Rehabilitation hospitals need to retrain walking in adults after a stroke or spinal injury. Today two therapists move the patient's legs by hand and tire within minutes. They need a robotic gait trainer: a treadmill with a powered leg exoskeleton and body-weight support, which one therapist can run.

The patient is raised from a seat, carried over the belt and walked with at least a third of their weight borne. The machine stands in an ordinary therapy room, fixed to neither walls nor ceiling, and is wiped down daily. Nothing on the patient may be connected to the mains. One stop must halt everything.

The maker is a small builder of steel-framed rehabilitation equipment. It can't write off dedicated tooling at this volume, and it sends two fitters to each site.

| Need | Target or limit |
|---|---|
| Volume | 30 a year |
| Works cost | €30,000 |
| Patient | up to 100 kg, 1.55 to 1.80 m tall |
| Suspension must bear | 2 kN |
| Lifting stroke | at least 0.9 m |
| Travel along the belt, patient lifted | at least 1.3 m |
| Hip travel | 15° back to 90° forward |
| Knee travel | straight to 90° |
| Walking with driven legs | 1.2 km/h |
| Belt alone | up to 4 km/h |
| Walking surface | at least 1,300 × 700 mm, at most 220 mm above the floor |
| Load on the walking surface | 1,300 N |
| Handrail height setting | at least 150 mm |
| Session on one charge | 45 min |
| Space, without the mains cord | 3.2 m long, 2.2 m wide, 2.9 m high |
| Mass | at most 400 kg |
| Way in | 1.2 m door, in pieces |
| Supply | 230 V, 10 A |
| Therapist's screen | VESA 75 mount |

## Design

**What the patient's weight does**

Three loads set the sizes. The suspension bears 2 kN, twice the patient. The walking surface bears 1,300 N. The joints must swing a limp leg and help to hold a bent one.

I first decide how to hold the exoskeleton. A rigid arm from behind guides the pelvis, but 2 kN at 0.6 m puts 1.2 kN m into its root, and it still needs a lift of its own. Webbing carries no moment, and the same line lifts the patient from the seat. So the exoskeleton hangs from a spreader under a hoist. The price is that the trunk can sway.

The hoist needs a support that touches neither wall nor ceiling. A mast with a boom would take 2 kN × 1.6 m = 3.2 kN m at its root, and would need ballast or long feet. I choose a tube gantry with four towers and a rail along the middle. The worst case is the trolley at its rear stop, 273 mm beyond the rear hanger, which then bears 2.25 kN. Taken as simply supported on posts 1,380 mm apart, the end tube sees 2.25 kN × 1.38 m / 4 = 780 N m. The 50.8 × 2.8 mm sleeve at its middle has a section modulus of 4,800 mm³, so it reaches 162 MPa there, and up to 175 MPa at its bolt holes 115 mm out. That is why sleeve and top tubes are S355; the rest of the gantry is mostly S235.

Each tower is two posts 354 mm apart with three braces. If the load swings 15° sideways, it pulls with about 0.5 kN at 2.5 m. In one tower that makes 0.5 × 2.5 / 0.354 = 3.5 kN of shear between the posts, or 1.2 kN a brace. The posts are split at mid-height and sleeved, so each is 1,252 mm long and two people can raise a tower in stages.

The rail is a 64 × 88 mm aluminium section. At mid-span 2 kN gives 1,075 N m, about 38 MPa and 4 mm of sag. Four wheels run inside it. A sprung bolt locks the trolley at the walking place, and the belt runs only when that bolt is home.

**Lifting**

The patient with about 33 kg of exoskeleton weighs 1.3 kN. With the line wound up, the drum's radius is about 39 mm, so lifting takes 51 N m of the gearmotor's 75. A worm gear would hold the load by itself, but without power a patient would have to be cranked down. I take spur gears that run backward, with a spring brake, a governor and a pull cord. At 2 kN the brake sees 2,000 × 0.039 / 200 = 0.39 N m and holds 1.3. Two load pins show how much weight the hoist bears.

**Hips and knees**

With 16 kg of leg and 8 kg of machine centred 0.4 m below the hip, 31° forward, the hip needs 24 × 9.81 × 0.4 × sin 31° = 49 N m, plus acceleration. In stance, the longest leg bent 25° puts the knee 98 mm off the load line, and 100 kg would then ask 97 N m. With the machine and a third of the patient on the hoist, 64 N m remains.

A screw actuator on a crank keeps only 47 % of its lever at the ends of the hip's 124° travel. A multi-stage planetary gear has backlash at each reversal. I use a strain wave gear with a frameless motor on its axis: 0.95 N m × 101 × 0.7 = 67 N m rated, 120 N m peak, and 2,950 rpm / 101 = 175°/s. The stride at 1.2 km/h moves the knee 19° in 0.18 s, or 107°/s. The gear's crossed roller bearing carries the next link. One drive serves all four joints, which helps the cost at 120 drives a year. A 10 mm pin in an arc slot stops each joint just over 1° past its range.

Thigh and shank are two-part links milled from 7075. The lower part slides in a groove of the upper one, so the flanks pass the torque and two M8 screws only clamp. At full extension 72 mm stays in the groove. The 34 × 12 mm link with its 8.5 mm slot sees 120 N m / 2,280 mm³ = 53 MPa. Lengths run from 360 to 460 mm and from 350 to 450 mm.

Driven ankles would add two drives at the far end of the leg, where they cost the hip most. I fit a torsion spring instead. It gives 6.9 N m with the foot level, falls by 0.33 N m a degree, and holds the toes up at about 17° against the foot's 1.3 N m. It gives no push-off.

**Under the feet**

The deck lies between two box beams instead of on top of them, which keeps the belt at 182 mm. It is 25 mm plywood on six rubber mounts, 924 mm apart across. A 580 mm strip under 1,300 N sees 300 N m and 5 MPa. Sliding friction of 0.3 asks 390 N × 39 mm = 15 N m at the roller. The 6.5 N m motor gives 26 N m through a 4:1 ribbed belt.

The ramp is steep at 20°. At 10° it would be some 600 mm longer and take the whole to 3.4 m, over the room's limit. It is for walking up, not for wheelchairs. At its rear stop the hoist is still over the ramp, 0.3 m short of its foot, so it can't lift straight up from a chair on the floor. A level seat astride the ramp must be added before release. With the feet on the belt the knees are at least 0.65 m above the floor, so that seat comes near 0.6 m, higher than a wheelchair's. How the patient gets on to it, and how it leaves room for thigh cuffs, leg straps and hip drives, has to be worked out.

**Making thirty a year**

Moulds for backpack, drive covers and cuffs would never pay back, so these are printed in PA12. The backpack is 436 mm high and is split at the pelvis beam to fit our printer. Frames are sawn or bent tube, welded and powder coated; plates are laser-cut; links are milled from plate, and each fits either leg. Gears, motors, bearings, buckles, batteries and the treadmill controller are bought. The rail and the beams' skirts are drawn as special extrusions. Their dies would be dedicated tooling, so both must change to stock sections or folded sheet.

**Wires and stops**

A 48 V, 8 Ah battery in the backpack feeds the legs, so no supply cable reaches the patient. One 9 mm cable goes to each hip and on to the knee, in loops long enough for the longest thigh. The hoist has its own 24 V battery. The treadmill's safety relay and two radio stops pass a stop every way, so either stop button cuts belt, legs and hoist by contacts. The screen has its own supply and stays on.

**Putting it up and keeping it running**

The fitters lay the floor ring, raise the towers, bolt on roof and rail, slide in the hoist, then bring in the treadmill over the rear floor tube, set its feet so that its two front arms lie on the front one, and hook on the exoskeleton. Two people can't lift the treadmill's 160 kg or hold up the roof by hand, so a wheeled jack and a lifting stand have to be added. To change a belt they take off the hood with its ledges, the ramp and the treads; deck, rollers and belts then lift out between the beams while the handrail uprights stay. Leg straps come off on ball lock pins for washing.

**Check against the brief**

- Patient: height met at average proportions, taking thigh and shank each as 24.6 % of it (381 to 443 mm). At 1.80 m the shank has 7 mm left, so its slot must grow for longer legs. The tallest also need their hanging straps shortened, since the hoist alone can't lift their feet clear of the belt. Lifting 100 kg: met, 51 of 75 N m.
- Raised from a seat: missed, until the seat over the ramp is worked out. Only then can work by one therapist be tried.
- Suspension, 2 kN: to be tested as a whole. The sections worked here hold, and hooks, buckles and swivel are rated above it.
- Stroke: met, 1.0 m. Travel: met at the trolley, 1.46 m, and about 1.37 m before a chest 250 mm deep meets the front hoop. One deeper than 320 mm gets less than 1.3 m, so the hoop's bar has to move forward.
- Hip: met, 20° back to 104° forward. Knee: met, 0 to 106°.
- Driven walking: speed met, 107 of 175°/s between positions; the peak, estimated at 126°/s, is to be tested.
- Belt alone: met, 4.9 km/h with the motor held to 1,333 of its 2,200 rpm.
- Walking surface: met, 1,440 × 800 mm at 182 mm. Its 1,300 N: to be tested on the mounts.
- Handrails: met, 200 mm in 40 mm steps.
- Session: to be tested. 384 Wh allows a mean of 510 W for 45 min.
- Space: met, 2.82 × 1.95 × 2.61 m.
- Mass: about 345 kg by estimate, to be weighed.
- Door: met. The largest piece, the treadmill frame, is 1.12 m wide and 0.16 m thick, and goes through on edge.
- Supply: 6.5 N m at 1,333 rpm is 0.91 kW of 2.3 kVA; the current, with the controller's losses, is to be measured against 10 A. VESA 75: met, four holes 75 mm apart.
- Daily wiping: missed by the fabric vest and straps, which need coated cloth.
- A third of the weight borne: missed, as the share varies through the step and the winch is too slow to follow it.
- No mains on the patient: met in use. Legs and hoist run on batteries, which are charged with nobody in the harness. The charge sockets still need a lockout to enforce that.
- One stop for everything: provided, to be tested.
- Cost: not costed, which must be done before release. The shared drive, the sprung ankle and the printed covers serve it.

Some weak spots stay open. The leg joints have no brakes, so after a stop they can fold and the hoist must hold the patient. The drop on to the webbing has to be worked out for 100 kg; if it can hurt, the joints need brakes. The line's length is fixed during a step, so the weight it bears varies as the body rises and falls. To keep it above a third, the winch must follow the load pins. On a leg of 0.85 m, a step of 0.36 m in 1.08 s can raise the body by 19 mm, which asks at least π × 19 / 1.08 = 55 mm/s. The winch gives 55 mm/s and has nothing over for reversing, so a faster winch or a spring in the line has to be worked out before release. With a still 2 kN at the rear stop, about 80 kg of main tubes alone would hold the gantry down with a margin of only 1.5. A 15° swing to the rear adds 0.5 kN × 2.2 m = 1.1 kN m to the still load's 0.55, and the tubes hold only 0.84 kN m, so the gantry alone would tip. Two steel arms welded under the treadmill's front therefore reach over the front floor tube. To tip, the gantry must lift the treadmill, about 160 kg without its ramp, about its rear feet: 160 × 9.81 × 0.97 / 1.975 = 770 N, which at 2.15 m from the rear tube adds 1.66 kN m. That makes 2.5 against 1.65 kN m, a margin of 1.5 with the swing, and a swing against that stop must still be tested. The model still lacks the level seat over the ramp, a winch that can follow the load pins and the smaller changes named above.

design.py (build123d, millimetres) builds the pieces and their assembly, and ends with product, the parts list, where each made piece names the folder of its shop programs. Its other words: bodies: what moves as one, the first standing still; joins: how the copies of a body hold; joints: a tree, each at 0 in the pose drawn; stops: copies that meet at the end of a range; couples: gears, screws, belts and cables; springs: their two ends; cables: drawn only; order: each copy with the way it comes from, and how far; show: about six seconds of the product at work; carries: the load of its use; yearly: how many are made in a year; spec: the ratings, loads, sizes and flows of such a product; drives: what moves each axis; tools: tool points with their payload. Part 1 of 5:

FILE: design.py
"""Robotic gait trainer: a powered leg exoskeleton that hangs from a rail hoist in a tube gantry, over a treadmill.

x is the patient's right, y the walking direction, z up.
"""
from math import asin, atan2, cos, degrees, radians, sin, sqrt, tan

from build123d import *


# ---- Gantry
TUBE, POST_WALL, FLOOR_WALL, RING_WALL = 44.45, 1.5, 2.4, 3.175
SLEEVE, SLEEVE_WALL = 50.8, 2.8
SPLICE, SPLICE_WALL, SPLICE_L, SPLICE_NOTCH = 48.3, 1.2, 560, 48.5  # 1.45 of play takes up the coats and the welded ladders' pitch
END_Y, DIAGONAL, LOOP_R = 1075, 42, 150
RUNNER_X, RUNNER_R = 630, 110
END_POST_X, DIAGONAL_POST_R = 690, 1125
POST_L, POST_HOLES = 1252, (20, 125)
SADDLE_L, SADDLE_H, SADDLE_T, SADDLE_PITCH = 116, 19.05, 3, 84
BRACE_W, BRACE_T, BRACE_WALL, BRACE_R, BRACE_SLOPE, BRACE_Z = 50.8, 25.4, 1.5, 3, 46, 785
SPIGOT_D, SPIGOT_L, SPIGOT_PITCH = 38.1, 200, 120
CROSS_ARM, CROSS_BOLTS, CROSS_PLATE_D, CORNER_END = (40, 400), (260, 350), 150, 200
HANGER_L, HANGER_BOLT_X, HANGER_PLATE = 300, 115, (150, 170)
THIN_PLATE, PLATE, THICK_PLATE = 4.76, 6.35, 9.53
RAIL_W, RAIL_H, RAIL_WALL, RAIL_LIP, RAIL_ROOF, RAIL_SLOT = 64, 88, 4, 6, 10, 26.4
RAIL_Y, RAIL_SCREWS = (-1560, 1170), (28, 120)
RIVET_NUT = {4: 6, 6: 9, 8: 11}
GROMMETS = {"Edge grommet": (25, 3.2, 21), "Tube grommet": (14, 4.8, 4), "Leg grommet": (20, 3, 9), "Sensor grommet": (20, 3, 3), "Blind grommet": (16, 2.1, 0)}  # hole, groove, bore
CLEAR = {3: 3.4, 4: 4.5, 5: 5.5, 6: 6.6, 8: 9, 10: 11}

FLOOR_Z = TUBE / 2
POST_Z = TUBE + SADDLE_T
MID_Z = POST_Z + POST_L
TOP_Z = 2 * MID_Z - FLOOR_Z
RAIL_Z = TOP_Z - SLEEVE / 2 - PLATE - RAIL_H
ALONG_DIAGONAL = Vector(cos(radians(DIAGONAL)), sin(radians(DIAGONAL)))
END_POST, DIAGONAL_POST = Vector(END_POST_X, END_Y), ALONG_DIAGONAL * DIAGONAL_POST_R
TOWER_SPAN = (DIAGONAL_POST - END_POST).length
LOOP_APEX_X = END_Y / tan(radians(DIAGONAL))

# ---- Treadmill
BEAM_X, BEAM_W, BEAM_H, BEAM_WALL, BEAM_Z, BEAM_Y = 537, 50.8, 101.6, 3.175, 100, (-1035, 950)
CROSS_H, CROSS_WALL, CROSS_YS, FOOT_YS = 38.1, 1.7, (-900, 680, 920), (-900, 680)
FOOT_X, FOOT_PAD_T, BEAM_OUTLET = 520, 12.7, (905, 165)
RING_ARM_W, RING_ARM_Y, RING_ARM_T = 50.8, (895, 1100), 15.88
SKIRT_X, SKIRT_T, SKIRT_H, UPRIGHT_BASE_W = (512, 566), 3.4, 137, 50
TREAD_X, TREAD_Y, TREAD_W, TREAD_H, TREAD_WALL, TREAD_STRIP = 472, (-944, 444), 76.2, 25.4, 2.1, (446, 506)
ROLLER_CAP_Y, ROLLER_CAP_T, LEDGE_X, LEDGE_T, LEDGE_STEP_Y, LEDGE_SCREW_YS = (-1025, -950), 19.05, (440, 560), 3.04, 632, (660, 860)
ROLLER_D, ROLLER_WALL, ROLLER_HALF, ROLLER_Z, ROLLER_YS = 76.2, 2.4, 482, 142, (-997, 531)
HUB_SEAT, HUB_SEAT_L, HUB_RIM, PULLEY_SEAT, HUB_FIT, PULLEY_FIT, RING_FIT = 72, 26, 4, 76, 0.06, 0.08, 0.01
AXLE_D, AXLE_HALF, AXLE_SHOULDER, AXLE_BLOCK = 25, 511, 471, (76, 46, 20)
AXLE_TUBE, AXLE_WALL, JOURNAL_COLLAR, JOURNAL_SPIGOT, JOURNAL_FIT = 31.75, 3.5, (31, 6), 40, 0.04
PULLEY_D, PULLEY_X, MOTOR_PULLEY_D, FLYWHEEL_D = 108, (424, 452), 27, 138
BELT_RIBS, RIB_PITCH, VEE_ANGLE, VEE_DEPTH, VEE_ROOT = 10, 2.34, 40, 2, 0.5  # ISO 9982 profile PJ
BELT_HALF, BELT_T = 400, 2
DECK_HALF, DECK_Y, DECK_T, DECK_Z, FACING_HALF, FACING_T = 485, (-946, 450), 25, 154, 415, 1
MOUNT_X, MOUNT_PITCH, MOUNT_H, BRACKET_T = 462, 580, 20, 9.53
TRAY_T, TRAY_Y, TRAY_HALF, MOTOR_TRAVEL = 2.28, 668, 505, 24
MOTOR_Y, MOTOR_H, MOTOR_FACE_X, MOTOR_FEET = 800, 80, 372, (140, 136)
CONTROLLER_X, CONTROLLER_HOLES, RELAY_X, INLET_X, INLET_Z, SUPPLY_Y, KEY_WAY = -130, (204, 110), -330, -420, 155, 775, 10
GUARD_Y, GUARD_HALF, GUARD_SCREW_XS = (455, 702), 560, (-440, 0, 440)
BAFFLE_HALF, BAFFLE_Z, BAFFLE_SCREW_XS = 404, (110, 177), (-350, 0, 350)
HOOD_HALF, HOOD_Y, HOOD_TOP, HOOD_T, HOOD_END_T, HOOD_SLOPE, HOOD_RADII = 478, (450, 947), 480, 3, 6, 18, (90, 110)
VENT_R, VENT_H, VENT_W, VENT_PITCH = 70, 97, 6, 14
CLEAT, CLEAT_T, CLEAT_Y, CLEAT_L, CLEAT_PITCHES = 25.4, 6.35, 780, 220, (100, 180)
RAMP_SLOPE, RAMP_KNEE_Y, RAMP_R, RAMP_EAR_Y, TONGUE_HALF, TONGUE_SLOPE = 20, -1085, 8, -950, 425, 2.5
TONGUE_ROOT, TONGUE_L = 494, 160
GRIP_W, GRIP_PITCH, GRIP_START, GRIP_HALF, GRIP_T = 90, 140, 35, 540, 1.5
ROLLER_CAP_X, RAMP_SCREW_PITCH, RAMP_SCREW_YS, RIB_XS = 470, 22, (-1005, -970), (-405, -135, 135, 405)
UPRIGHT_YS, UPRIGHT_TOP, SLIDER, SLIDER_Z, KNOB_DROP = (-790, 340), 820, 38.1, (500, 882), 28
HANDRAIL_X, HANDRAIL_Z, HANDRAIL_Y, HANDRAIL_R, HANDRAIL_TURN, HANDRAIL_GRIP = 400, 980, (-945, 490), 230, 108, (-500, 250)
ARM_H, ARM_WALL, STUB_D, STUB_SOCKET = 25.4, 2.4, 19.05, (25.4, 36)
BOSS_D, BOSS_L, INDEX_BOSS_R, GUIDE_BUSH_L = 19.05, 17, 20.1, 17
HOOP_Y, HOOP_BAR_Y, HOOP_Z, HOOP_R, HOOP_WALL, SOCKET_TOP, TIE_ZS = 570, 330, (700, 1315), 76, 2.1, 1140, (285, 370)
FOOT_SCREW_OFFSET, STALK_D, STALK_Y, SCREEN_Z, SCREEN, VESA = 40, 25.4, 450, 1570, (250, 190, 24), 75
STOP_Z, STOP_CABLE_Z = 1095, 660

SKIRT_Z = BEAM_Z + BEAM_H + SKIRT_T
HOOD_Z = SKIRT_Z + LEDGE_T
BEAM_IN = BEAM_X - BEAM_W / 2
MOUNT_YS = [sum(TREAD_Y) / 2 + k * MOUNT_PITCH for k in (-1, 0, 1)]
TRAY_Z = BEAM_Z + TRAY_T
MOTOR_Z = TRAY_Z + MOTOR_H
UPRIGHT_Z = SKIRT_Z + THICK_PLATE
HANDRAIL_ARM_L = BEAM_X - HANDRAIL_X + 50
STUB_L = round(HANDRAIL_Z - SLIDER_Z[1] - ARM_H)
TENSION_X = BEAM_IN - AXLE_BLOCK[2] / 2
FOOT_SCREW_YS = (UPRIGHT_YS[0] - FOOT_SCREW_OFFSET, UPRIGHT_YS[0] + FOOT_SCREW_OFFSET, UPRIGHT_YS[1] - FOOT_SCREW_OFFSET, HOOP_Y + FOOT_SCREW_OFFSET)

# ---- Hoist and spreader; inside the hoist, sizes count from its middle
HOIST_Y, HOIST_Z, HOIST_L, HOIST_H, HOIST_R, HOIST_WALL = -888, 2314, 270, 150, 34, 3
BAND_HALF, COVER_SHOULDER, COVER_TOP, COVER_END_D, PANEL_D = 45, 66, 112, 142, 122
TROLLEY_RANGE, TROLLEY_HALF, WHEEL_D, WHEEL_X, WHEEL_Y, BUFFER_D = (-460, 1000), 75, 32, (13.5, 23.5), 50, 24
GUIDE_T, GUIDE_X, GUIDE_L, GUIDE_PITCH, PIN_SPACER = 9.53, 32, 30, 16, (22.225, 26.4)
WALK_AT, LOCK_BODY, LOCK_Z, LOCK_SCREW, BOLT_D, BOLT_STROKE, LOCK_CABLE_X = 450, (30, 24), (96, 178), (24, 108), 10, 8, -9
CHEEK_X, CHEEK_T, HANGER_PIN, COVER_SCREW_Y = 30, 3.04, (30, 54), 120
LINE_W, LINE_T, LINE_LAYERS = 25, 1.5, 4  # the lifting line, and its layers on the drum at half stroke
DRUM_CORE, DRUM_FLANGE, DRUM_Z, DRUM_SHAFT, GEAR_HOLES = 60, 94, -18, 20, 78
DRUM_W, DRUM_L, DRUM_CHEEK, DRUM_HUB, ANCHOR_SINK = LINE_W + 2, 59, 4, 36, 1.5
GEAR_CENTRES, GEAR_CASE_W, GEAR_CASE_T, HOIST_MOTOR, HOIST_BRAKE = 98, 98, (24, 46), (90, 28), (56, 34)
CABLE_WAY, PIN_SOCKET_Z, PIN_FLATS = (101, 46), 15, 13
HOIST_BOARD, HOIST_BOARD_TURN, HOIST_BATTERY, HOIST_RADIO = (50, -2), -15, (-62, -10), (-62, -28)
HOIST_RANGE, OUTLET_PLATE, PULL_CORD = (-150, 850), (110, 60, 10), (0, -46)
CORD_D, COIL_AT, COIL_R, COIL_PITCH, COIL_TURNS = 4, (122, -924, 2054), 12, 4.1, 28
SPREADER_D, SPREADER_WALL, SPREADER_Z, SPREADER_KNEE, SPREADER_ARM, SPREADER_SLOPE, SPREADER_R = 38.1, 3, 1998, 103, 178, 22, 300
COLLAR_L, COLLAR_WALL, SWIVEL_PIN, SWIVEL_PIN_Z = 34, 2.4, 8, 2067
LUG_SPAN, LUG_DEPTH, LUG_SLOTS, LUG_SLOT_DROP = (88, 194), 30, (116, 166), 36
WEB_W, WEB_T, WEB_SLOT, WEB_GAP = 38, 2, (40, 6), 0.2
LOOP_NECK, WEB_R, LOOP_SLOPE, SEWN_LAP, BUCKLE_SPAN = 18, 4, 25, 57, 48
PAD_SIZE, PAD_DROP, HOOK_L, HOOK_WIRE, HOOK_R, HOOK_EYE = (170, 66, 5), 235, 85, 6, 11, (16, 48)

DRUM_Y = DRUM_CORE / 2 + LINE_LAYERS * LINE_T
LINE_OUTLET = -HOIST_H / 2 - OUTLET_PLATE[2]
WHEEL_Z = RAIL_Z + RAIL_LIP + WHEEL_D / 2
RAIL_CEILING = RAIL_LIP + WHEEL_D + 0.5

# ---- Trunk; the backpack's depths count rearward from the backplate
PACK_HALF, PACK_Z, PACK_WALL, PACK_EDGE_R = 98, (972, 1408), 2.5, 28
PACK_BACK = ((112, PACK_Z[1], 40), (122, 1200, 300), (170, PACK_Z[0], 45))  # depth, height, radius
BARREL_HALF, BARREL_DEPTH, BARREL_Z, BARREL_R, BARREL_BOSS = 126, (6, 138), (979, 1076), 34, (70, 3)
PACK_SCREWS = ((84, 1135), (84, 1365), (60, 1005), (60, 1050))
PELVIS_Z, PELVIS, PELVIS_HALF, PELVIS_BOLT_XS, END_STOP_X = 1100, 38.1, 287, (-60, -20, 20, 60), 277
SLIDE_W, SLIDE_H, SLIDE_NOSE, SLIDE_SCREWS, HIP_PIN = 38, 60, 38, (20, 38), 5
JAW_L, JAW_SLIT, JAW_RELIEF, JAW_SCREW_Z, JAW_SCREW_PITCH = 58, 11, 10.6, 48, 17
HOOK_HOLE, HOOK_HOLE_D, HOOK_CHAMFER, RISER_TOP, RISER_L = (48, 1422), 12, 1.5, (134, 1382), 346
LEG_PIN, LEG_PIN_RUN, FORK_W, FORK_T, FORK_BASE, FORK_SCREW_PITCH = 8, 458, 60, 16, (10, 31), 32
HANDLE_X, HANDLE_Z, HANDLE_DEPTH, HANDLE_D = 136, (1230, 1392), 80, 15.875
HANDLE_WALL, HANDLE_FOOT, HANDLE_PITCH = 2.1, (26, 62), 42
VEST_Z, VEST_T, VEST_BACK, VEST_R, VEST_WING, VEST_SCREWS = (1065, 1385), 5, 260, 37, 96, ((84, 1100), (70, 1185), (70, 1300))
FLAP_L, FLAP_R, WAIST_Z = 112, 12, (1145, 1225)
CHEST_STRAP_ZS, BELT_TAIL_L = (1100, 1255, 1325), 570  # the lowest strap closes the pelvic belt
SEAT_LEAN, SEAT_R, LEG_PAD, BACK_PAD = 70, 45, (56, 5), (200, (950, 1405), 20)
BATTERY, BATTERY_Z, TRAY_SHEET, TRAY_FLANGE = (130, 105, 76), 1207, 1.52, 18
MAIN_BOARD, MAIN_BOARD_HOLES, MAIN_BOARD_Z = (150, 110), (128, 100), 1341
COMPUTER_AT, PACK_RADIO, MODULE_L, MODULE_H, MODULE_PITCH = (22, 1029), (-32, 1029), 72, 24, 84
MAIN_PLUGS = {"battery": (0, -44), "right leg": (62, -4), "left leg": (-62, -4), "stop": (-46, 48), "radio": (-22, 48), "computer": (36, 48)}
BOARD_T, SPACER_H = 1.6, 5
PACK_STOP, PACK_JACK, PACK_SWITCH, PACK_OUTLET = (80, 1140), (48, 1185), (82, 1185), (72, 1028)

BACK_Y = HOIST_Y - THIN_PLATE / 2
PACK_Y = BACK_Y - PLATE
OUTLET_X = BARREL_HALF + BARREL_BOSS[1]

# ---- Legs. In a joint's frame x runs down the leg and z outward from the arm's inner face.
LEG_X, LEG_Y, HIP_Z, THIGH, SHANK = 192, -762, 985, 360, 350
HIP_RANGE, KNEE_RANGE, ANKLE_RANGE, OVERTRAVEL = (-20, 104), (-106, 0), (-20, 20), 1
LINK_W, LINK_Z, LINK_DISC_R, LINK_GAP = 34, (11, 23), 78, 95
ARM_W, ARM_T, ARM_L, ARM_DISC_R, GROOVE_START, CLAMP_XS, CUFF_X = 44, 10, 267, 50, 88, (230, 254), 185
SETTING, SETTING_PITCH, PLUNGER_X, PLUNGER_PIN, INSERT_L, CLAMP_WASHER_T = 100, 20, 108, 5, 10.5, 4
STOP_R, STOP_PIN, STOP_PAD, HEAD_R, DOWEL_FIT = 65, 10, 13, 59, 0.03
GEAR_D, GEAR_PILOT, GEAR_PCD, GEAR_TOP, RATIO = 110, 90, 102, 41, 100  # size 25 strain wave unit
SPLINE_D, SPLINE_BORE, SPLINE_PCD, SPLINE_Z, PILOT_H = 84, 66, 77, 14, 2.5
HOUSING_D, HOUSING_TOP, CAP_TOP, STATOR_D, STATOR_BORE, STATOR_Z = 114, 70, 78, 85, 53, (49, 68)
ROTOR_BORE, ROTOR_Z, BEARING_ZS, WAVE_Z, WAVE_BORE, CROSS_PIN_Z, SHAFT_TOP = 30, (52, 66), (42.5, 71), (18, 38), 14, 33, 79
SERVO_D, SERVO_HOLE_R, LEAD_R, COVER_SCREW_R, BUS_PEGS = 90, 38, 34, 52, (7.7, 78.5)
MOTOR_PLUG_WAY, ENCODER_PLUG_WAY = 13.5, 10.5  # an MR30 plug and a six-pole JST GH plug pass
SERVO_PLUGS = {"encoder": 20, "brake": 44, "bus in": 90, "winding": 150, "motor": 180, "rear pin": -150, "bus out": -90, "front pin": -46, "sensors": -20}
DRUM_R, DRUM_SHOULDER, DRUM_TOP, DRUM_FLAT_R, DRUM_WALL, INNER_CAP_Z = 82, 60, 100, 42, 2.5, -8
PORT_ANGLE, PORT_Z, LEG_CABLE_D = 120, 47, GROMMETS["Leg grommet"][2]
CORE_D, BUS_PITCH, CORE_WAY_R, CORE_RISE = 1.8, 3, 66, 3  # the leg cable's cores, and their Micro-Fit 3.0 plug
CUFF_H, CUFF_WALL, CUFF_FRONT, LINER_T, CUFF_STRAP_W, CUFF_STRAP_Z = 112, 4, 25, 6, 25, 43
THIGH_CUFF, SHANK_CUFF = (101, 114, 122), (74, 90, 150)  # inside radius, middle to link, angle from the link round the back
CUFF_LAP, CUFF_TIP_R, CUFF_SCREW_PITCHES, CUFF_SCREW_FLOOR, CUFF_COUNTERBORE = 55, 6, (24, 16), 7, 9.525
BOW_H, BOW_RISE, BOW_TAPER, BOW_ROOT, BOW_END = 30, 4, 9, -25, -98  # the cuff's bow: height, its back's radius beyond the pad, taper, and the angles of root and end
BOW_SLEEVE, BOW_PLAY, SLEEVE_START, BOW_SCREW, CUFF_WINDOW = 2.5, 0.3, -42, -55, -32
ANKLE_R, ANKLE_CAP_H, BRACKET_W, BRACKET_Z, SOLE_DROP = 50, 32, 68, -8, 76
ANKLE_STOP_R, ANKLE_DOWEL_L, ANKLE_PIN, ANKLE_PIN_L, ANKLE_BUSH = 41, 35, 16, 30, 18
ARBOR_D, ARBOR_FLANGE, ARBOR_WASHER_T, SPRING_FLOAT = 33.5, (60, 4), 1, 0.65
SPRING_WIRE, SPRING_R, SPRING_TURNS, SPRING_PITCH, SPRING_LEG, SPRING_Z, SPRING_WIND = 5, 20, 2.5, 5.5, 40, 26.5, 21
FOOT_HALF, FOOT_INSET, FOOT_Y, SOLE_T, CUP_WALL, CUP_FLOOR, CUP_H, CUP_FRONT = 65, 80, (-75, 195), 4, 4, 3.5, (72, 30), 135
SOLE_SCREW_Y, CUP_SCREW_YS, BINDING_YS, RIVET_Z, RIVET_PITCH = 24, (-35, 40, 115), (45, 110), 18, 18
TAB_Y, TAB_FLARE_Y, FOOT_WINDOW = (-37, 42), 105, ((-52, -14), (-30, 145))

KNEE_Z = HIP_Z - THIGH
ANKLE_Z = KNEE_Z - SHANK
LINK_T = LINK_Z[1] - LINK_Z[0]
ANKLE_STOP_ANGLE = degrees(asin((SPRING_R + (SPRING_WIRE + STOP_PIN) / 2) / ANKLE_STOP_R))

STEEL, STRONG_STEEL = "mild steel S235", "structural steel S355"
ALLOY, STRONG_ALLOY, SHEET_ALLOY, PROFILE_ALLOY = "aluminium 6061-T6", "aluminium 7075-T6", "aluminium 5052-H32", "aluminium 6063-T6"
SILVER, BLACK, WHITE, BLACK_PLASTIC, BLACK_CLOTH, RUBBER, ZINC = "#a9abad paint", "#1c1c1e paint", "#eeeeea paint", "black plastic", "black fabric", "black rubber", "zinc steel"
BLACK_ANODISED, WHITE_PLASTIC = "#202022 anodised", "#eeeeea plastic"

X, Y, Z = Vector(1, 0, 0), Vector(0, 1, 0), Vector(0, 0, 1)
SIDES = (1, -1)
CUT = Mode.SUBTRACT
PIECES = {}


# ======== Features that many pieces share

def made(name, material, finish, **words):
    """Lists a piece that the shop makes."""
    PIECES[name] = {"folder": name.lower().replace(" ", "_"), "material": material, "finish": finish, **words}
    return lambda make: make


def bought(name, what, finish=None, **words):
    """Lists a piece that is bought."""
    PIECES[name] = {"bought": what, **({"finish": finish} if finish else {}), **words}
    return lambda make: make


def thread(d, pitch, start, end, male=False):
    return {"male": male, "d": d, "pitch": pitch, "from": list(start), "to": list(end)}


def frame(origin, z_dir=Z, x_dir=None):
    return Location(Plane(origin=origin, x_dir=x_dir, z_dir=z_dir))


def polar(r, angle, z=0):
    return Vector(r * cos(radians(angle)), r * sin(radians(angle)), z)


def bolt_circle(d, z=0, count=8, start=22.5):
    return [polar(d / 2, start + k * 360 / count, z) for k in range(count)]


def corners(w, h, x=0, y=0, z=0):
    return [Vector(x + a * w / 2, y + b * h / 2, z) for a in SIDES for b in SIDES]


def mean(values):
    return sum(values) / len(values)


def span(pair):
    return pair[1] - pair[0]


def block(xs, ys, zs, r=0, mode=Mode.ADD):
    """A box between limits, its upright edges rounded by r."""
    with BuildSketch(Plane.XY.offset(zs[0]), mode=Mode.PRIVATE) as plan:
        with Locations((mean(xs), mean(ys))):
            RectangleRounded(span(xs), span(ys), r) if r else Rectangle(span(xs), span(ys))
    extrude(plan.sketch, span(zs), mode=mode)


def rod(at, along, d, length, bore=0, mode=Mode.ADD):
    """A round boss or tube from a point along a direction."""
    with BuildSketch(Plane(origin=at, z_dir=along), mode=Mode.PRIVATE) as section:
        Circle(d / 2)
        if bore:
            Circle(bore / 2, mode=CUT)
    extrude(section.sketch, length, mode=mode)


def holes(points, along, d, depth=None):
    """Holes from the points along a direction; without a depth, right through both ways."""
    with Locations(*[frame(p, along) for p in points]):
        Cylinder(d / 2, depth or 130, align=(Align.CENTER, Align.CENTER, Align.MIN if depth else Align.CENTER), mode=CUT)


def prism(points, plane, length, mode=Mode.ADD):
    with BuildSketch(plane, mode=Mode.PRIVATE) as section:
        Polygon(*points, align=None)
    extrude(section.sketch, length, dir=plane.z_dir, mode=mode)


def hexagon(across_flats, z, height, mode=Mode.ADD):
    with BuildSketch(Plane.XY.offset(z), mode=Mode.PRIVATE) as section:
        RegularPolygon(across_flats / 2, 6, major_radius=False)
    extrude(section.sketch, height, mode=mode)


def turned(outline, lead_in=0.0):
    """Revolves an outline of (diameter, z), listed anticlockwise, and chamfers its square outer corners."""
    points, profile = [Vector(d / 2, z) for d, z in outline], []
    for before, p, after in zip(points[-1:] + points, points, points[1:] + points[:1]):
        u, v = (p - before).normalized(), (after - p).normalized()
        profile += [p - u * lead_in, p + v * lead_in] if lead_in and p.X > 0 and u.cross(v).Z > 0.99 else [p]
    with BuildSketch(Plane.XZ, mode=Mode.PRIVATE) as half:
        Polygon(*profile, align=None)
    revolve(half.sketch, Axis.Z)


def box_tube(plane, w, h, wall, r, length):
    with BuildSketch(plane, mode=Mode.PRIVATE) as section:
        RectangleRounded(w, h, r)
        RectangleRounded(w - 2 * wall, h - 2 * wall, r - wall, mode=CUT)
    extrude(section.sketch, length)


def rounded_path(points, radii):
    """Straights through the points, with a bend of the given radius at each inner one."""
    points, edges = [Vector(p) for p in points], []
    here = points[0]
    for before, p, after, r in zip(points, points[1:], points[2:], radii):
        u, v = (p - before).normalized(), (after - p).normalized()
        setback = r * tan(radians(u.get_angle(v)) / 2)
        edges += [Edge.make_line(here, p - u * setback), Edge.make_tangent_arc(p - u * setback, u, p + v * setback)]
        here = p + v * setback
    return edges + [Edge.make_line(here, points[-1])]


def bent_tube(path, d, wall=0):
    with BuildSketch(Plane(origin=path[0] @ 0, z_dir=path[0] % 0), mode=Mode.PRIVATE) as section:
        Circle(d / 2)
        if wall:
            Circle(d / 2 - wall, mode=CUT)
    sweep(section.sketch, Wire(path))


def fold_frames(folds, t):
    """Where each run of a folded sheet starts. A run is a length, or a bend (angle, inside radius) that is positive upward."""
    frames = [Location()]
    for run in folds:
        if isinstance(run, tuple):
            centre = run[1] + t if run[0] > 0 else -run[1]
            frames.append(frames[-1] * Pos(0, 0, centre) * Rot(0, -run[0], 0) * Pos(0, 0, -centre))
        else:
            frames.append(frames[-1] * Pos(run, 0, 0))
    return frames


def end_of(folds):
    """Where these runs of webbing end."""
    return fold_frames(folds, WEB_T)[-1]


def fold_line(folds, t, height):
    """The edges of a folded sheet's side at that height over its underside."""
    frames, edges = fold_frames(folds, t), []
    spot = lambda place: (place * Pos(0, 0, height)).position
    for run, start, end in zip(folds, frames, frames[1:]):
        if isinstance(run, tuple):
            edges.append(Edge.make_three_point_arc(spot(start), spot(start * fold_frames([(run[0] / 2, run[1])], t)[1]), spot(end)))
        else:
            edges.append(Edge.make_line(spot(start), spot(end)))
    return edges


def folded(folds, t, ys):
    """Sheet that starts along x with its underside on z = 0."""
    under, over = fold_line(folds, t, 0), fold_line(folds, t, t)
    side = Face(Wire([*under, Edge.make_line(under[-1] @ 1, over[-1] @ 1), *over, Edge.make_line(over[0] @ 0, under[0] @ 0)]))
    extrude(side.moved(Pos(0, ys[0], 0)), span(ys), dir=Y)


def about(width, middle=0):
    return (middle - width / 2, middle + width / 2)


def make_ring(d, bore, length):
    with BuildPart() as ring:
        rod((0, 0, 0), Z, d, length, bore)
    return ring.part


def make_slab(length, width, t, r=0):
    with BuildPart() as slab:
        block(about(length), about(width), (0, t), r)
    return slab.part


def make_band(folds, t, width):
    with BuildPart() as band:
        folded(folds, t, about(width))
    return band.part


# ======== Standard parts

SCREW_KINDS = {"Cap screw": "ISO4762 M", "Button screw": "ISO7380 M", "Hex bolt": "ISO4017 M", "Countersunk screw": "ISO10642 M", "Set screw": "ISO4026 M", "Tapping screw": "TAPPING "}
CAP_HEAD = {3: (5.5, 2.5), 4: (7, 3), 5: (8.5, 4), 6: (10, 5), 8: (13, 6), 10: (16, 8)}
BUTTON_HEAD = {4: (7.6, 2.5), 5: (9.5, 3), 6: (10.5, 4), 8: (14, 5)}
HEX_HEAD = {8: 13, 10: 16}
NUTS = {4: (7, 3.2, 5), 8: (13, 6.8, 9.2)}
BEARINGS = {"6205": (25, 34, 52, 15), "6802": (15, 17.9, 24, 5), "6801": (12, 14.9, 21, 5)}


def make_screw(kind, d, length):
    tip = min(0.12 * d, 0.6)
    shank = [(0, -length), (d - 2 * tip, -length), (d, tip - length)]
    with BuildPart() as screw:
        if kind == "Cap screw":
            head, key = CAP_HEAD[d]
            turned(shank + [(d, 0), (head, 0), (head, 0.9 * d), (0.9 * head, d), (0, d)])
            hexagon(key, 0.45 * d, d, CUT)
        elif kind == "Button screw":
            head, key = BUTTON_HEAD[d]
            turned(shank + [(d, 0), (head, 0), (head, 0.08 * d), (0.9 * head, 0.22 * d), (1.2 * key, 0.55 * d), (0, 0.55 * d)])
            hexagon(key, 0.22 * d, d, CUT)
        elif kind == "Hex bolt":
            turned(shank + [(d, 0), (0, 0)])
            hexagon(HEX_HEAD[d], 0, 0.65 * d)
        elif kind == "Countersunk screw":
            turned(shank + [(d, -0.62 * d), (2.24 * d, 0), (0, 0)])
            hexagon(BUTTON_HEAD[d][1], -0.44 * d, d, CUT)
        elif kind == "Set screw":
            turned(shank + [(d, 0), (0, 0)])
            hexagon(d / 2, -0.65 * d, d, CUT)
        else:
            turned([(0, -length), (0.2 * d, -length), (d, 0.8 * d - length), (d, 0), (1.9 * d, 0), (1.9 * d, 0.48 * d), (1.24 * d, 0.83 * d), (0, 0.83 * d)])
    return screw.part


def countersink(points, along, d, deeper=0):
    with Locations(*[frame(p, along) for p in points]):
        Cone(1.12 * d + deeper, d / 2, 0.62 * d + deeper, align=(Align.CENTER, Align.CENTER, Align.MIN), mode=CUT)


def make_lock_nut(d):
    flats, height, top = NUTS[d]
    with BuildPart() as nut:
        hexagon(flats, 0, height)
        rod((0, 0, 0), Z, 0.87 * flats, top)
        holes([(0, 0, 0)], Z, d)
    return nut.part


def make_rivet_nut(d):
    return make_ring(RIVET_NUT[d], d, -1.6 * d)


def make_bearing_ring(size, outer):
    bore, race, outside, width = BEARINGS[size]
    small, large = (race + 0.1, outside) if outer else (bore, race)
    with BuildPart() as ring:
        turned([(small, 0), (large, 0), (large, width), (small, width)], 0.3)
    return ring.part


def make_dowel(d, length):
    with BuildPart() as pin:
        turned([(0, 0), (d, 0), (d, length), (0, length)], d / 10)
    return pin.part


RIB_DEPTHS, RIB_T, RIB_GRIP = (3, 6), 0.8, 0.6


def make_tube_plug(d, wall, bore=0):
    """Its thin ribs are wider than the tube and fold back in it."""
    inside = d - 2 * wall
    with BuildPart() as plug:
        rod(Z * -7, Z, inside - 4, 7, inside - 6.4)
        rod((0, 0, 0), Z, d, 1.5, bore)
        for depth in RIB_DEPTHS:
            rod(Z * -depth, Z, inside + RIB_GRIP, RIB_T, inside - 5)
    return plug.part


def make_box_plug(w, h, wall, r):
    with BuildPart() as plug:
        block(about(w), about(h), (0, 1.5), r)
        box_tube(Plane.XY.offset(-7), w - 2 * wall - 4, h - 2 * wall - 4, 1.2, 2, 7)
        for depth in RIB_DEPTHS:
            box_tube(Plane.XY.offset(-depth), w - 2 * wall + RIB_GRIP, h - 2 * wall + RIB_GRIP, 3, 4, RIB_T)
    return plug.part


def insert_for(name, tube, finish=BLACK_PLASTIC):
    return bought(name, f"ribbed tube insert {tube}", finish, material="LDPE", flexible=True)


def make_grommet(name):
    hole, groove, bore = GROMMETS[name]
    with BuildPart() as grommet:
        turned([(bore, -groove - 2), (hole, -groove - 2), (hole + 1.6, -groove), (hole, -groove), (hole, 0), (hole + 5, 0), (hole + 3, 1.5), (bore, 1.5)])
    return grommet.part


for kind, (hole_d, _, bore_d) in GROMMETS.items():
    form = {"Edge grommet": "open rubber", "Blind grommet": "closed rubber"}.get(kind, "split rubber strain relief")
    bought(kind, f"{form} grommet {hole_d}" + f" x {bore_d}" * bool(bore_d), RUBBER, material="rubber", grams=2)
for size in NUTS:
    bought(f"Lock nut M{size}", f"ISO10511 M{size}")
for size, pitch in ((4, 0.7), (6, 1), (8, 1.25)):
    bought(f"Rivet nut M{size}", f"knurled rivet nut M{size}, flush head", ZINC, material=STEEL, grams=round(size ** 3 / 90, 1), threads=[thread(size, pitch, (0, 0, 0), (0, 0, -1.6 * size))])
for size in BEARINGS:
    bought(f"Bearing {size} inner ring", f"BEARING {size}")
    bought(f"Bearing {size} outer ring", f"BEARING {size}")


# ======== Gantry

def floor_loop_path():
    knee = (RUNNER_X, RUNNER_X * tan(radians(DIAGONAL)))
    half = [(RUNNER_X, 0), knee, (LOOP_APEX_X, END_Y)]
    return rounded_path(half + [(-x, y) for x, y in half[::-1]], (RUNNER_R, LOOP_R, LOOP_R, RUNNER_R))


def top_corner_path():
    return rounded_path([(0.5, END_Y), (LOOP_APEX_X, END_Y), ALONG_DIAGONAL * CORNER_END], [LOOP_R])


def saddle_screw_points():
    return [post + way * (s * SADDLE_PITCH / 2) for post, way in ((END_POST, X), (DIAGONAL_POST, ALONG_DIAGONAL)) for s in SIDES]


@made("Floor loop", STEEL, SILVER)
def make_floor_loop():
    with BuildPart() as loop:
        bent_tube(floor_loop_path(), TUBE, FLOOR_WALL)
        holes([(s * p.X, p.Y, 0) for p in saddle_screw_points() for s in SIDES], Z, RIVET_NUT[8], TUBE)
        holes([(s * RUNNER_X, SPIGOT_PITCH / 2, 0) for s in SIDES], Z, CLEAR[8], TUBE)
    return loop.part


@made("Runner spigot", ALLOY, "aluminium")
def make_runner_spigot():
    """It clears the tube's weld seam; two screws draw it up tight against the wall."""
    with BuildPart() as spigot:
        rod((0, -SPIGOT_L / 2, 0), Y, SPIGOT_D, SPIGOT_L)
        holes([(0, y, SPIGOT_D / 2) for y in about(SPIGOT_PITCH)], -Z, 8, 20)
    return spigot.part


@made("Top corner", STRONG_STEEL, SILVER)
def make_top_corner():
    with BuildPart() as corner:
        bent_tube(top_corner_path(), TUBE, RING_WALL)
        holes(saddle_screw_points(), Z, RIVET_NUT[8])  # through both walls, as two of the four are turned over
        holes([(HANGER_BOLT_X, END_Y, 0)] + [ALONG_DIAGONAL * r for r in CROSS_BOLTS], Z, CLEAR[8])
    return corner.part


@made("Post", STEEL, SILVER)
def make_post():
    with BuildPart() as post:
        rod((0, 0, 0), Z, TUBE, POST_L, TUBE - 2 * POST_WALL)
        holes([(0, 0, POST_L - e) for e in POST_HOLES], X, CLEAR[8])
    return post.part


@made("Post sleeve", STEEL, SILVER)
def make_post_sleeve():
    with BuildPart() as sleeve:
        rod((0, 0, -SPLICE_L / 2), Z, SPLICE, SPLICE_L, SPLICE - 2 * SPLICE_WALL)
        holes([(0, 0, -POST_HOLES[0]), (0, 0, POST_HOLES[1])], X, CLEAR[8])
    return sleeve.part


@made("Post saddle", STEEL, SILVER)
def make_post_saddle():
    with BuildPart() as saddle:
        block(about(SADDLE_L), about(SLEEVE), (0, SADDLE_H))
        block(about(SADDLE_L), about(SLEEVE - 2 * SADDLE_T), (SADDLE_T, SADDLE_H), mode=CUT)
        holes([(x, 0, 0) for x in about(SADDLE_PITCH)], Z, CLEAR[8])
    return saddle.part


def brace_mitre(post_d):
    """Half the length of a brace between its mitres, which leave a land at the tips of each notch."""
    return (TOWER_SPAN / 2 - sqrt((post_d / 2) ** 2 - (BRACE_T / 2 - 0.6) ** 2)) / cos(radians(BRACE_SLOPE))


def make_brace(post_d):
    upward, across = polar(1, 90 - BRACE_SLOPE), polar(1, -BRACE_SLOPE)
    with BuildPart() as brace:
        box_tube(Plane.YZ.offset(-TOWER_SPAN), BRACE_W, BRACE_T, BRACE_WALL, BRACE_R, 2 * TOWER_SPAN)
        for s in SIDES:
            split(bisect_by=Plane(origin=X * (s * brace_mitre(post_d)), z_dir=across * -s))
            holes([X * (s * TOWER_SPAN / 2 / cos(radians(BRACE_SLOPE))) - upward * 100], upward, post_d, 200)
    return brace.part


made("Post brace", STEEL, SILVER)
made("Sleeve brace", STEEL, SILVER)


@made("Cross arm", STEEL, SILVER)
def make_cross_arm():
    with BuildPart() as arm:
        rod(X * CROSS_ARM[0], X, SLEEVE, span(CROSS_ARM), SLEEVE - 2 * SLEEVE_WALL)
        holes([X * r for r in CROSS_BOLTS], Z, CLEAR[8])
    return arm.part


@made("Cross plate", STEEL, SILVER)
def make_cross_plate():
    return make_ring(CROSS_PLATE_D, 40, THIN_PLATE)


@made("Hanger sleeve", STRONG_STEEL, SILVER)
def make_hanger_sleeve():
    with BuildPart() as sleeve:
        rod(X * (-HANGER_L / 2), X, SLEEVE, HANGER_L, SLEEVE - 2 * SLEEVE_WALL)
        holes([X * (s * HANGER_BOLT_X) for s in SIDES], Z, CLEAR[8])
    return sleeve.part


@made("Hanger plate", STEEL, SILVER)
def make_hanger_plate():
    with BuildPart() as plate:
        block(about(HANGER_PLATE[0]), about(HANGER_PLATE[1]), (0, PLATE), 8)
        holes(corners(*RAIL_SCREWS), Z, CLEAR[10])
    return plate.part


def rail_section():
    """The extrusion's outline and its void."""
    w, inner, slot, ceiling = RAIL_W / 2, RAIL_W / 2 - RAIL_WALL, RAIL_SLOT / 2, RAIL_CEILING
    half = [(inner, ceiling), (inner, RAIL_LIP), (slot, RAIL_LIP), (slot, 0), (w - 2, 0), (w, 2), (w, RAIL_H - 2), (w - 2, RAIL_H)]
    void = [(inner, ceiling + RAIL_WALL), (inner, RAIL_H - RAIL_ROOF)]
    return [side + [(-x, z) for x, z in side[::-1]] for side in (half, void)]


BUFFER_YS = [HOIST_Y + end + s * (TROLLEY_HALF + BUFFER_D / 2) for end, s in zip(TROLLEY_RANGE, (-1, 1))]


@made("Rail", PROFILE_ALLOY, "#d4d6d8 paint")
def make_rail():
    outline, void = rail_section()
    with BuildPart() as rail:
        prism(outline, Plane.XZ.offset(-RAIL_Y[1]), span(RAIL_Y))
        prism(void, Plane.XZ.offset(-RAIL_Y[1]), span(RAIL_Y), CUT)
        holes([p for s in SIDES for p in corners(*RAIL_SCREWS, 0, s * END_Y, RAIL_H)], -Z, 10, RAIL_ROOF)
        holes([(0, y, WHEEL_Z - RAIL_Z) for y in BUFFER_YS], X, CLEAR[8])
        holes([(0, HOIST_Y + WALK_AT, RAIL_CEILING)], Z, CLEAR[BOLT_D], RAIL_WALL)  # for the trolley's bolt, over the belt, some way behind its middle
    return rail.part


@bought("Rail buffer", "rubber buffer sleeve 24 x 8 x 56", RUBBER, material="rubber", grams=25)
def make_rail_buffer():
    return make_ring(BUFFER_D, 8, RAIL_W - 2 * RAIL_WALL)


# ======== Treadmill

RAMP_NUTS = [Vector(x, y) for x in about(RAMP_SCREW_PITCH) for y in RAMP_SCREW_YS]
BEAM_NUTS = RAMP_NUTS + [Y * y for y in LEDGE_SCREW_YS]


@made("Side beam", STEEL, SILVER)
def make_side_beam():
    with BuildPart() as beam:
        box_tube(Plane.XZ.offset(-BEAM_Y[1]), BEAM_W, BEAM_H, BEAM_WALL, 5, span(BEAM_Y))
        holes([(0, y, 0) for y in FOOT_SCREW_YS], Z, BOSS_D)
        holes(BEAM_NUTS, Z, RIVET_NUT[6], BEAM_H)
        holes([(0, HOOP_Y, 0)], Z, 20, BEAM_H)  # cable way
        holes([(0, BEAM_OUTLET[0], BEAM_OUTLET[1] - BEAM_Z - BEAM_H / 2)], X, GROMMETS["Edge grommet"][0])
    return beam.part


@made("Beam boss", STEEL, SILVER)
def make_beam_boss():
    """Welded into both walls of a side beam, it takes an upright's bolt."""
    with BuildPart() as boss:
        rod((0, 0, 0), Z, BOSS_D, BEAM_H)
        holes([Z * BEAM_H], -Z, 10, 28)
    return boss.part


@made("Cross member", STEEL, SILVER)
def make_cross_member():
    with BuildPart() as member:
        box_tube(Plane.YZ.offset(-BEAM_X - 20), BEAM_W, CROSS_H, CROSS_WALL, 4, 2 * BEAM_X + 40)
        holes([X * (s * FOOT_X) for s in SIDES], -Z, 14, CROSS_H)
        holes([X * x for x in GUARD_SCREW_XS], -Z, RIVET_NUT[6], CROSS_H)
    return member.part


@made("Foot pad", STEEL, SILVER)
def make_foot_pad():
    with BuildPart() as pad:
        block(about(60), about(36), (0, FOOT_PAD_T), 5)
        holes([(0, 0, 0)], Z, 12)
    return pad.part


@made("Ring arm", STEEL, SILVER)
def make_ring_arm():
    """It reaches over the gantry's front floor tube, so that the gantry can't tip back without lifting the treadmill."""
    return make_slab(RING_ARM_W, span(RING_ARM_Y), RING_ARM_T, 5)


@bought("Levelling foot", "levelling foot M12 x 55, 60 base", BLACK_PLASTIC, grams=140, threads=[thread(12, 1.75, (0, 0, 24), (0, 0, 78), True)])
def make_levelling_foot():
    with BuildPart() as foot:
        turned([(0, 0), (60, 0), (60, 8), (24, 16), (12, 16), (12, 78), (0, 78)])
        hexagon(17, 16, 8)
    return foot.part


@bought("Foot nut", "ISO4035 M12")
def make_foot_nut():
    with BuildPart() as nut:
        hexagon(18, 0, 6)
        holes([(0, 0, 0)], Z, 12)
    return nut.part


@insert_for("Beam plug", "101.6 x 50.8")
def make_beam_plug():
    return make_box_plug(BEAM_W, BEAM_H, BEAM_WALL, 5)


@made("Deck bracket", STEEL, SILVER)
def make_deck_bracket():
    with BuildPart() as bracket:
        prism([(0, 0), (76.2, 0), (76.2, BRACKET_T), (BRACKET_T, BRACKET_T), (BRACKET_T, 25.4), (0, 25.4)], Plane.YZ.offset(-25), 50)
        holes([Y * (BEAM_IN - MOUNT_X)], Z, 8)
    return bracket.part


@bought("Deck mount", "rubber mount 30 x 20, M8 stud and M8 socket", RUBBER, grams=35, threads=[thread(8, 1.25, (0, 0, 0), (0, 0, -10), True), thread(8, 1.25, (0, 0, MOUNT_H), (0, 0, 8))])
def make_deck_mount():
    with BuildPart() as mount:
        turned([(0, -10), (8, -10), (8, 0), (30, 0), (30, MOUNT_H), (8, MOUNT_H), (8, 8), (0, 8)])
    return mount.part


MOUNT_POINTS = [Vector(s * MOUNT_X, y) for s in SIDES for y in MOUNT_YS]
TREAD_SCREWS = [Vector(MOUNT_X - TREAD_X, y - mean(TREAD_Y)) for y in MOUNT_YS]


@made("Deck", "plywood", BLACK)
def make_deck():
    """Paint seals it; the belt runs on its facing."""
    with BuildPart() as deck:
        block(about(2 * DECK_HALF), DECK_Y, (0, DECK_T), 10)
        holes(MOUNT_POINTS, Z, CLEAR[8])
        holes([(x, DECK_Y[1], DECK_T / 2) for x in BAFFLE_SCREW_XS], -Y, 3, 18)
    return deck.part


@made("Deck facing", "phenolic laminate", BLACK_PLASTIC)
def make_deck_facing():
    """The hard, smooth face on which the belt's lubricated back slides."""
    return make_slab(2 * FACING_HALF, span(DECK_Y), FACING_T, 5)


@made("Axle block", STEEL, SILVER)
def make_axle_block():
    """The axle lies in the notch; a bolt through the wall at +x draws it. The front pair tension the belt, the rear pair track it."""
    length, height, t = AXLE_BLOCK
    with BuildPart() as fork:
        block(about(length), (-30, height - 30), about(t), 3)
        block(about(AXLE_D + 16), (-AXLE_D / 2, height), about(t), 5, CUT)
        holes([(0, 0, 0)], X, CLEAR[8], length)
    return fork.part


@made("Roller tube", STEEL, ZINC)
def make_roller_tube():
    """It reaches out past the belt, so that its bearings load the axle close to the axle blocks."""
    with BuildPart() as tube:
        rod((0, 0, 0), Z, PULLEY_SEAT, 2 * ROLLER_HALF)
        rod((0, 0, 0), Z, ROLLER_D, ROLLER_HALF + PULLEY_X[0])
        holes([(0, 0, 0)], Z, ROLLER_D - 2 * ROLLER_WALL, 2 * ROLLER_HALF)
        holes([(0, 0, 0), Z * (2 * ROLLER_HALF - HUB_SEAT_L)], Z, HUB_SEAT, HUB_SEAT_L)
    return tube.part


@made("Roller hub", ALLOY, "aluminium")
def make_roller_hub():
    """Pressing it into the roller's tube closes its seat by 0.02, to 51.97 (N7), for a bearing with C3 clearance; z counts from the tube's end."""
    plug, seat, floor = HUB_SEAT + HUB_FIT, BEARINGS["6205"][2] - RING_FIT, AXLE_SHOULDER - ROLLER_HALF
    with BuildPart() as hub:
        turned([(45, -24), (plug, -24), (plug, 0), (75, 0), (75, HUB_RIM), (seat, HUB_RIM), (seat, floor), (45, floor)], 0.6)
    return hub.part


VEE_PLACES = [span(PULLEY_X) / 2 + (k - (BELT_RIBS - 1) / 2) * RIB_PITCH for k in range(BELT_RIBS)]


def vee_grooves(d, end):
    """The grooves for the drive belt's ribs, counted from the pulley's end face."""
    root, mouth = VEE_ROOT / 2, VEE_ROOT / 2 + VEE_DEPTH * tan(radians(VEE_ANGLE / 2))
    with BuildSketch(Plane.XZ, mode=Mode.PRIVATE) as vees:
        with Locations(*[(d / 2, end - depth) for depth in VEE_PLACES]):
            Polygon((-VEE_DEPTH, -root), (0, -mouth), (0, mouth), (-VEE_DEPTH, root), align=None)
    revolve(vees.sketch, Axis.Z, mode=CUT)


@made("Roller pulley", ALLOY, "aluminium")
def make_roller_pulley():
    """A ring that is pressed on the front roller's ground end."""
    bore, end = PULLEY_SEAT - PULLEY_FIT, span(PULLEY_X)
    with BuildPart() as pulley:
        turned([(bore, 0), (PULLEY_D, 0), (PULLEY_D, end), (bore, end)], 0.6)
        vee_grooves(PULLEY_D, end)
    return pulley.part


AXLE_SPACER_X = AXLE_SHOULDER + BEARINGS["6205"][3]
AXLE_SPACER = (31.75, 25.75, int(BEAM_IN - AXLE_BLOCK[2] - AXLE_SPACER_X))


@made("Axle spacer", ALLOY, "aluminium")
def make_axle_spacer():
    """Between a bearing's inner ring and the axle block, it keeps the roller from wandering."""
    return make_ring(*AXLE_SPACER)


AXLE_TUBE_HALF = AXLE_SHOULDER - JOURNAL_COLLAR[1]
JOURNAL_SEAT_L = JOURNAL_SPIGOT + 2


@made("Roller axle", STRONG_STEEL, ZINC)
def make_roller_axle():
    with BuildPart() as axle:
        rod(Z * -AXLE_TUBE_HALF, Z, AXLE_TUBE, 2 * AXLE_TUBE_HALF, AXLE_TUBE - 2 * AXLE_WALL)
        for s in SIDES:
            holes([Z * (s * AXLE_TUBE_HALF)], Z * -s, AXLE_D, JOURNAL_SEAT_L)
    return axle.part


@made("Axle journal", "steel C45", ZINC)
def make_axle_journal(allowance=0):
    """Pressed into the axle's end, with its cross hole in line with the other's; z counts from its collar, which is the 6205's shoulder."""
    (collar, t), seat, end = JOURNAL_COLLAR, AXLE_D + allowance, AXLE_HALF - AXLE_SHOULDER
    with BuildPart() as journal:
        turned([(0, -t - JOURNAL_SPIGOT), (seat + JOURNAL_FIT, -t - JOURNAL_SPIGOT), (seat + JOURNAL_FIT, -t), (collar, -t), (collar, 0), (seat, 0), (seat, end), (0, end)])
        chamfer([e for e in journal.edges().filter_by(GeomType.CIRCLE) if abs(e.arc_center.Z) > t], 0.8 + allowance / 2)
        holes([Z * (TENSION_X - AXLE_SHOULDER)], X, 8)
    return journal.part


def make_belt(wheels, t, width):
    """An endless belt round two wheels (x, y, radius)."""
    (ax, ay, ar), (bx, by, br) = wheels
    a, b = Vector(ax, ay), Vector(bx, by)
    u, lean = (b - a).normalized(), (ar - br) / (b - a).length
    left, right = [u * lean + Z.cross(u) * (s * sqrt(1 - lean ** 2)) for s in SIDES]
    with BuildPart() as belt:
        with BuildSketch():
            for more, mode in ((t, Mode.ADD), (0, CUT)):
                with BuildLine():
                    ThreePointArc(a + left * (ar + more), a - u * (ar + more), a + right * (ar + more))
                    Line(a + right * (ar + more), b + right * (br + more))
                    ThreePointArc(b + right * (br + more), b + u * (br + more), b + left * (br + more))
                    Line(b + left * (br + more), a + left * (ar + more))
                make_face(mode=mode)
        extrude(amount=width / 2, both=True)
    return belt.part


@bought("Walking belt", "endless treadmill belt 800 x 3295 x 2, PVC on lubricated polyester", "#202225 rubber", material="rubber", grams=5800)
def make_walking_belt():
    return make_belt([(y, ROLLER_Z, ROLLER_D / 2) for y in ROLLER_YS], BELT_T, 2 * BELT_HALF)


@bought("Drive belt", "ribbed belt 10 PJ 762", RUBBER, material="rubber", grams=70)
def make_drive_belt():
    return make_belt([(ROLLER_YS[1], ROLLER_Z, PULLEY_D / 2), (MOTOR_Y, MOTOR_Z, MOTOR_PULLEY_D / 2)], 2.4, BELT_RIBS * RIB_PITCH)


MOTOR = "treadmill DC motor 180 V 1.5 kW 2200 rpm 6.5 N m, with encoder, suppression and thermal cut-out"
MOTOR_L, MOTOR_SHAFT = 250, 17


@bought("Treadmill motor", MOTOR, BLACK, grams=10400)
def make_treadmill_motor():
    with BuildPart() as motor:
        rod((0, 0, 0), -X, 110, MOTOR_L)
        block(about(180, -MOTOR_L / 2), about(60), (-MOTOR_H, -40))
        block(about(180, -MOTOR_L / 2), about(160), (-MOTOR_H, 5 - MOTOR_H))
        holes(corners(*MOTOR_FEET, -MOTOR_L / 2, 0, -MOTOR_H), Z, CLEAR[8], 5)
        holes([(0, 0, 0)], -X, MOTOR_SHAFT + 0.1, MOTOR_L - 20)
    return motor.part


@bought("Treadmill motor shaft", MOTOR, "steel", grams=600)
def make_treadmill_motor_shaft():
    with BuildPart() as shaft:
        rod(X * (20.1 - MOTOR_L), X, MOTOR_SHAFT, MOTOR_L + 58)
        block((4, 24), about(20), (7.5, 10), mode=CUT)
    return shaft.part


@made("Flywheel", "cast iron", "blackened steel")
def make_flywheel():
    """Hub, rim and belt pulley in one; z counts from the motor's face."""
    end = PULLEY_X[1] - MOTOR_FACE_X
    with BuildPart() as wheel:
        turned([(MOTOR_SHAFT, 6), (40, 6), (40, 26), (FLYWHEEL_D, 26), (FLYWHEEL_D, 50), (MOTOR_PULLEY_D, 50), (MOTOR_PULLEY_D, end), (MOTOR_SHAFT, end)], 0.6)
        vee_grooves(MOTOR_PULLEY_D, end)
        holes([Z * 13], Y, 6, 30)
    return wheel.part


TRAY_FOLDS = [BEAM_Y[1] - TRAY_Y - 2.5 - TRAY_T, (90, 2.5), SKIRT_Z - TRAY_Z - 3.5]

MOTOR_BOLTS = corners(*MOTOR_FEET, MOTOR_FACE_X - MOTOR_L / 2, MOTOR_Y)
CONTROLLER_SCREWS = corners(*CONTROLLER_HOLES, CONTROLLER_X, MOTOR_Y)
RELAY_SCREWS = [Vector(RELAY_X, y) for y in about(CONTROLLER_HOLES[1], MOTOR_Y)]
SUPPLY_SCREWS = [Vector(INLET_X, y) for y in about(CONTROLLER_HOLES[1], SUPPLY_Y)]
EARTH_STUD = Vector(INLET_X - 50, 850)


@made("Motor tray", STEEL, SILVER)
def make_motor_tray():
    own = lambda points: [(p.Y - TRAY_Y, -p.X, 0) for p in points]
    front, inlet_z = BEAM_Y[1] - TRAY_Y, INLET_Z - BEAM_Z
    with BuildPart() as tray:
        folded(TRAY_FOLDS, TRAY_T, about(2 * TRAY_HALF))
        with BuildSketch(), Locations(*own(MOTOR_BOLTS)):
            SlotCenterToCenter(MOTOR_TRAVEL, CLEAR[8])  # the motor slides to tension its belt
        extrude(amount=TRAY_T, mode=CUT)
        holes(own(CONTROLLER_SCREWS + RELAY_SCREWS + SUPPLY_SCREWS), Z, RIVET_NUT[4])
        holes(own([EARTH_STUD]), Z, CLEAR[4])  # masked from the powder
        block(about(20, front), about(56.4, -INLET_X), about(30.4, inlet_z), mode=CUT)
        holes([(front, y, inlet_z) for y in about(68, -INLET_X)], X, RIVET_NUT[4])
        for s in SIDES:  # a long key reaches the belt's tension screws through these notches
            block(about(20, front), about(2 * (TRAY_HALF - TENSION_X) + KEY_WAY, s * TRAY_HALF), about(KEY_WAY, ROLLER_Z - BEAM_Z), mode=CUT)
    return tray.part


GUARD_Z = BEAM_Z - CROSS_H - HOOD_T
GUARD_FOLDS = [span(GUARD_Y) - 3 * HOOD_T, (90, 2 * HOOD_T), BEAM_Z + BEAM_H - GUARD_Z - 4 * HOOD_T]


@made("Drive guard", "ABS", BLACK_PLASTIC)
def make_drive_guard():
    """A pan under the front roller and its drive; x runs rearward, and two ears close the gaps beside the belt."""
    rear, low = about(4 * HOOD_T, span(GUARD_Y)), (BEAM_Z - GUARD_Z - 5, DECK_Z)
    with BuildPart() as guard:
        folded(GUARD_FOLDS, HOOD_T, about(2 * GUARD_HALF))
        block(rear, about(2 * BELT_HALF + 16), low, mode=CUT)
        for s in SIDES:
            block(rear, about(2 * (GUARD_HALF - BEAM_IN) + 6, s * GUARD_HALF), low, mode=CUT)
            block(about(108), about(150, s * GUARD_HALF), (0, HOOD_T), 3, CUT)
        holes([(GUARD_Y[1] - FOOT_YS[1], x, 0) for x in GUARD_SCREW_XS], Z, CLEAR[6])
    return guard.part


@made("Roller baffle", "ABS", BLACK_PLASTIC)
def make_roller_baffle():
    """On the deck's front edge, it closes the way to the drive between the belt's two runs."""
    with BuildPart() as baffle:
        block(about(2 * BAFFLE_HALF), BAFFLE_Z, (0, HOOD_T), 3)
        holes([(x, DECK_Z + DECK_T / 2, 0) for x in BAFFLE_SCREW_XS], Z, CLEAR[4])
    return baffle.part


@bought("Motor washer", "ISO7089 M8")
def make_motor_washer():
    return make_ring(16, 8.4, 1.6)


@bought("Guard washer", "wide washer DIN 9021 M6", ZINC, material=STEEL, grams=3)
def make_guard_washer():
    return make_ring(18, 6.4, 1.6)


def make_flanged_box(size, flange, screws, d=4, t=2):
    with BuildPart() as unit:
        block(about(flange[0]), about(flange[1]), (0, t))
        block(about(size[0]), about(size[1]), (0, size[2]), 3)
        holes(screws, Z, CLEAR[d])
    return unit.part


@bought("Motor controller", "treadmill motor controller 230 V 1.5 kW, enclosed, with isolated serial link", "aluminium", grams=1300)
def make_motor_controller():
    return make_flanged_box((186, 130, 70), (220, 130), corners(*CONTROLLER_HOLES))


@bought("Safety relay", "two-channel safety relay, 230 V supply and 10 A contacts, with its own 24 V stop loop, reset input and radio stop and guard link", "#d8b820 plastic", grams=250)
def make_safety_relay():
    return make_flanged_box((45, 92, 80), (45, 124), [Y * y for y in about(CONTROLLER_HOLES[1])])


@bought("Screen supply", "enclosed medical power supply 230 V to 24 V 30 W, class II, with input fuse", BLACK_PLASTIC, grams=190)
def make_screen_supply():
    return make_flanged_box((52, 92, 32), (52, 124), [Y * y for y in about(CONTROLLER_HOLES[1])])


@bought("Mains inlet", "IEC 60320 C14 inlet 230 V 10 A with switch, fuse and filter", BLACK_PLASTIC, grams=120)
def make_mains_inlet():
    with BuildPart() as inlet:
        block(about(80), about(36), (0, 2), 4)
        block(about(56), about(30), (-55, 0))
        block((-24, 0), about(17), (-14, 2), 2, CUT)
        block((10, 23), about(19), (2, 5))
        holes([X * x for x in about(68)], Z, CLEAR[4])
    return inlet.part


@bought("Cord plug", "IEC 60320 C13 cord connector with moulded strain relief and latch", BLACK_PLASTIC, grams=30)
def make_cord_plug():
    with BuildPart() as plug:
        block(about(24.04), about(17.04), (-14, 26), 2)
        turned([(0, 26), (15, 26), (10, 52), (0, 52)])
    return plug.part


@bought("Earth lug", "earth ring terminal M4 with toothed lock washer", "brass", grams=2)
def make_earth_lug():
    with BuildPart() as lug:
        rod((0, 0, 0), Z, 9, 1.2, 4.3)
        block(about(4.4), (4, 16), (0, 4.4))
    return lug.part


def skirt_section(side):
    inner, outer = SKIRT_X
    return [(side * x, z) for x, z in ((inner, -SKIRT_T), (outer - SKIRT_T, -SKIRT_T), (outer - SKIRT_T, -SKIRT_H), (outer, -SKIRT_H), (outer, -2), (outer - 2, 0), (inner, 0))]


def make_skirt(side):
    """It stays on the beam, under the uprights; deck, rollers and both belts lift out between the two."""
    with BuildPart() as skirt:
        prism(skirt_section(side), Plane.XZ.offset(-BEAM_Y[1]), span(BEAM_Y))
        holes([(side * BEAM_X, y, 0) for y in FOOT_SCREW_YS], Z, CLEAR[10])
        holes([p + X * (side * BEAM_X) for p in BEAM_NUTS], Z, CLEAR[6])
        holes([(side * BEAM_X, HOOP_Y, 0)], Z, 20)
    return skirt.part


made("Right skirt", PROFILE_ALLOY, SILVER)
made("Left skirt", PROFILE_ALLOY, SILVER)
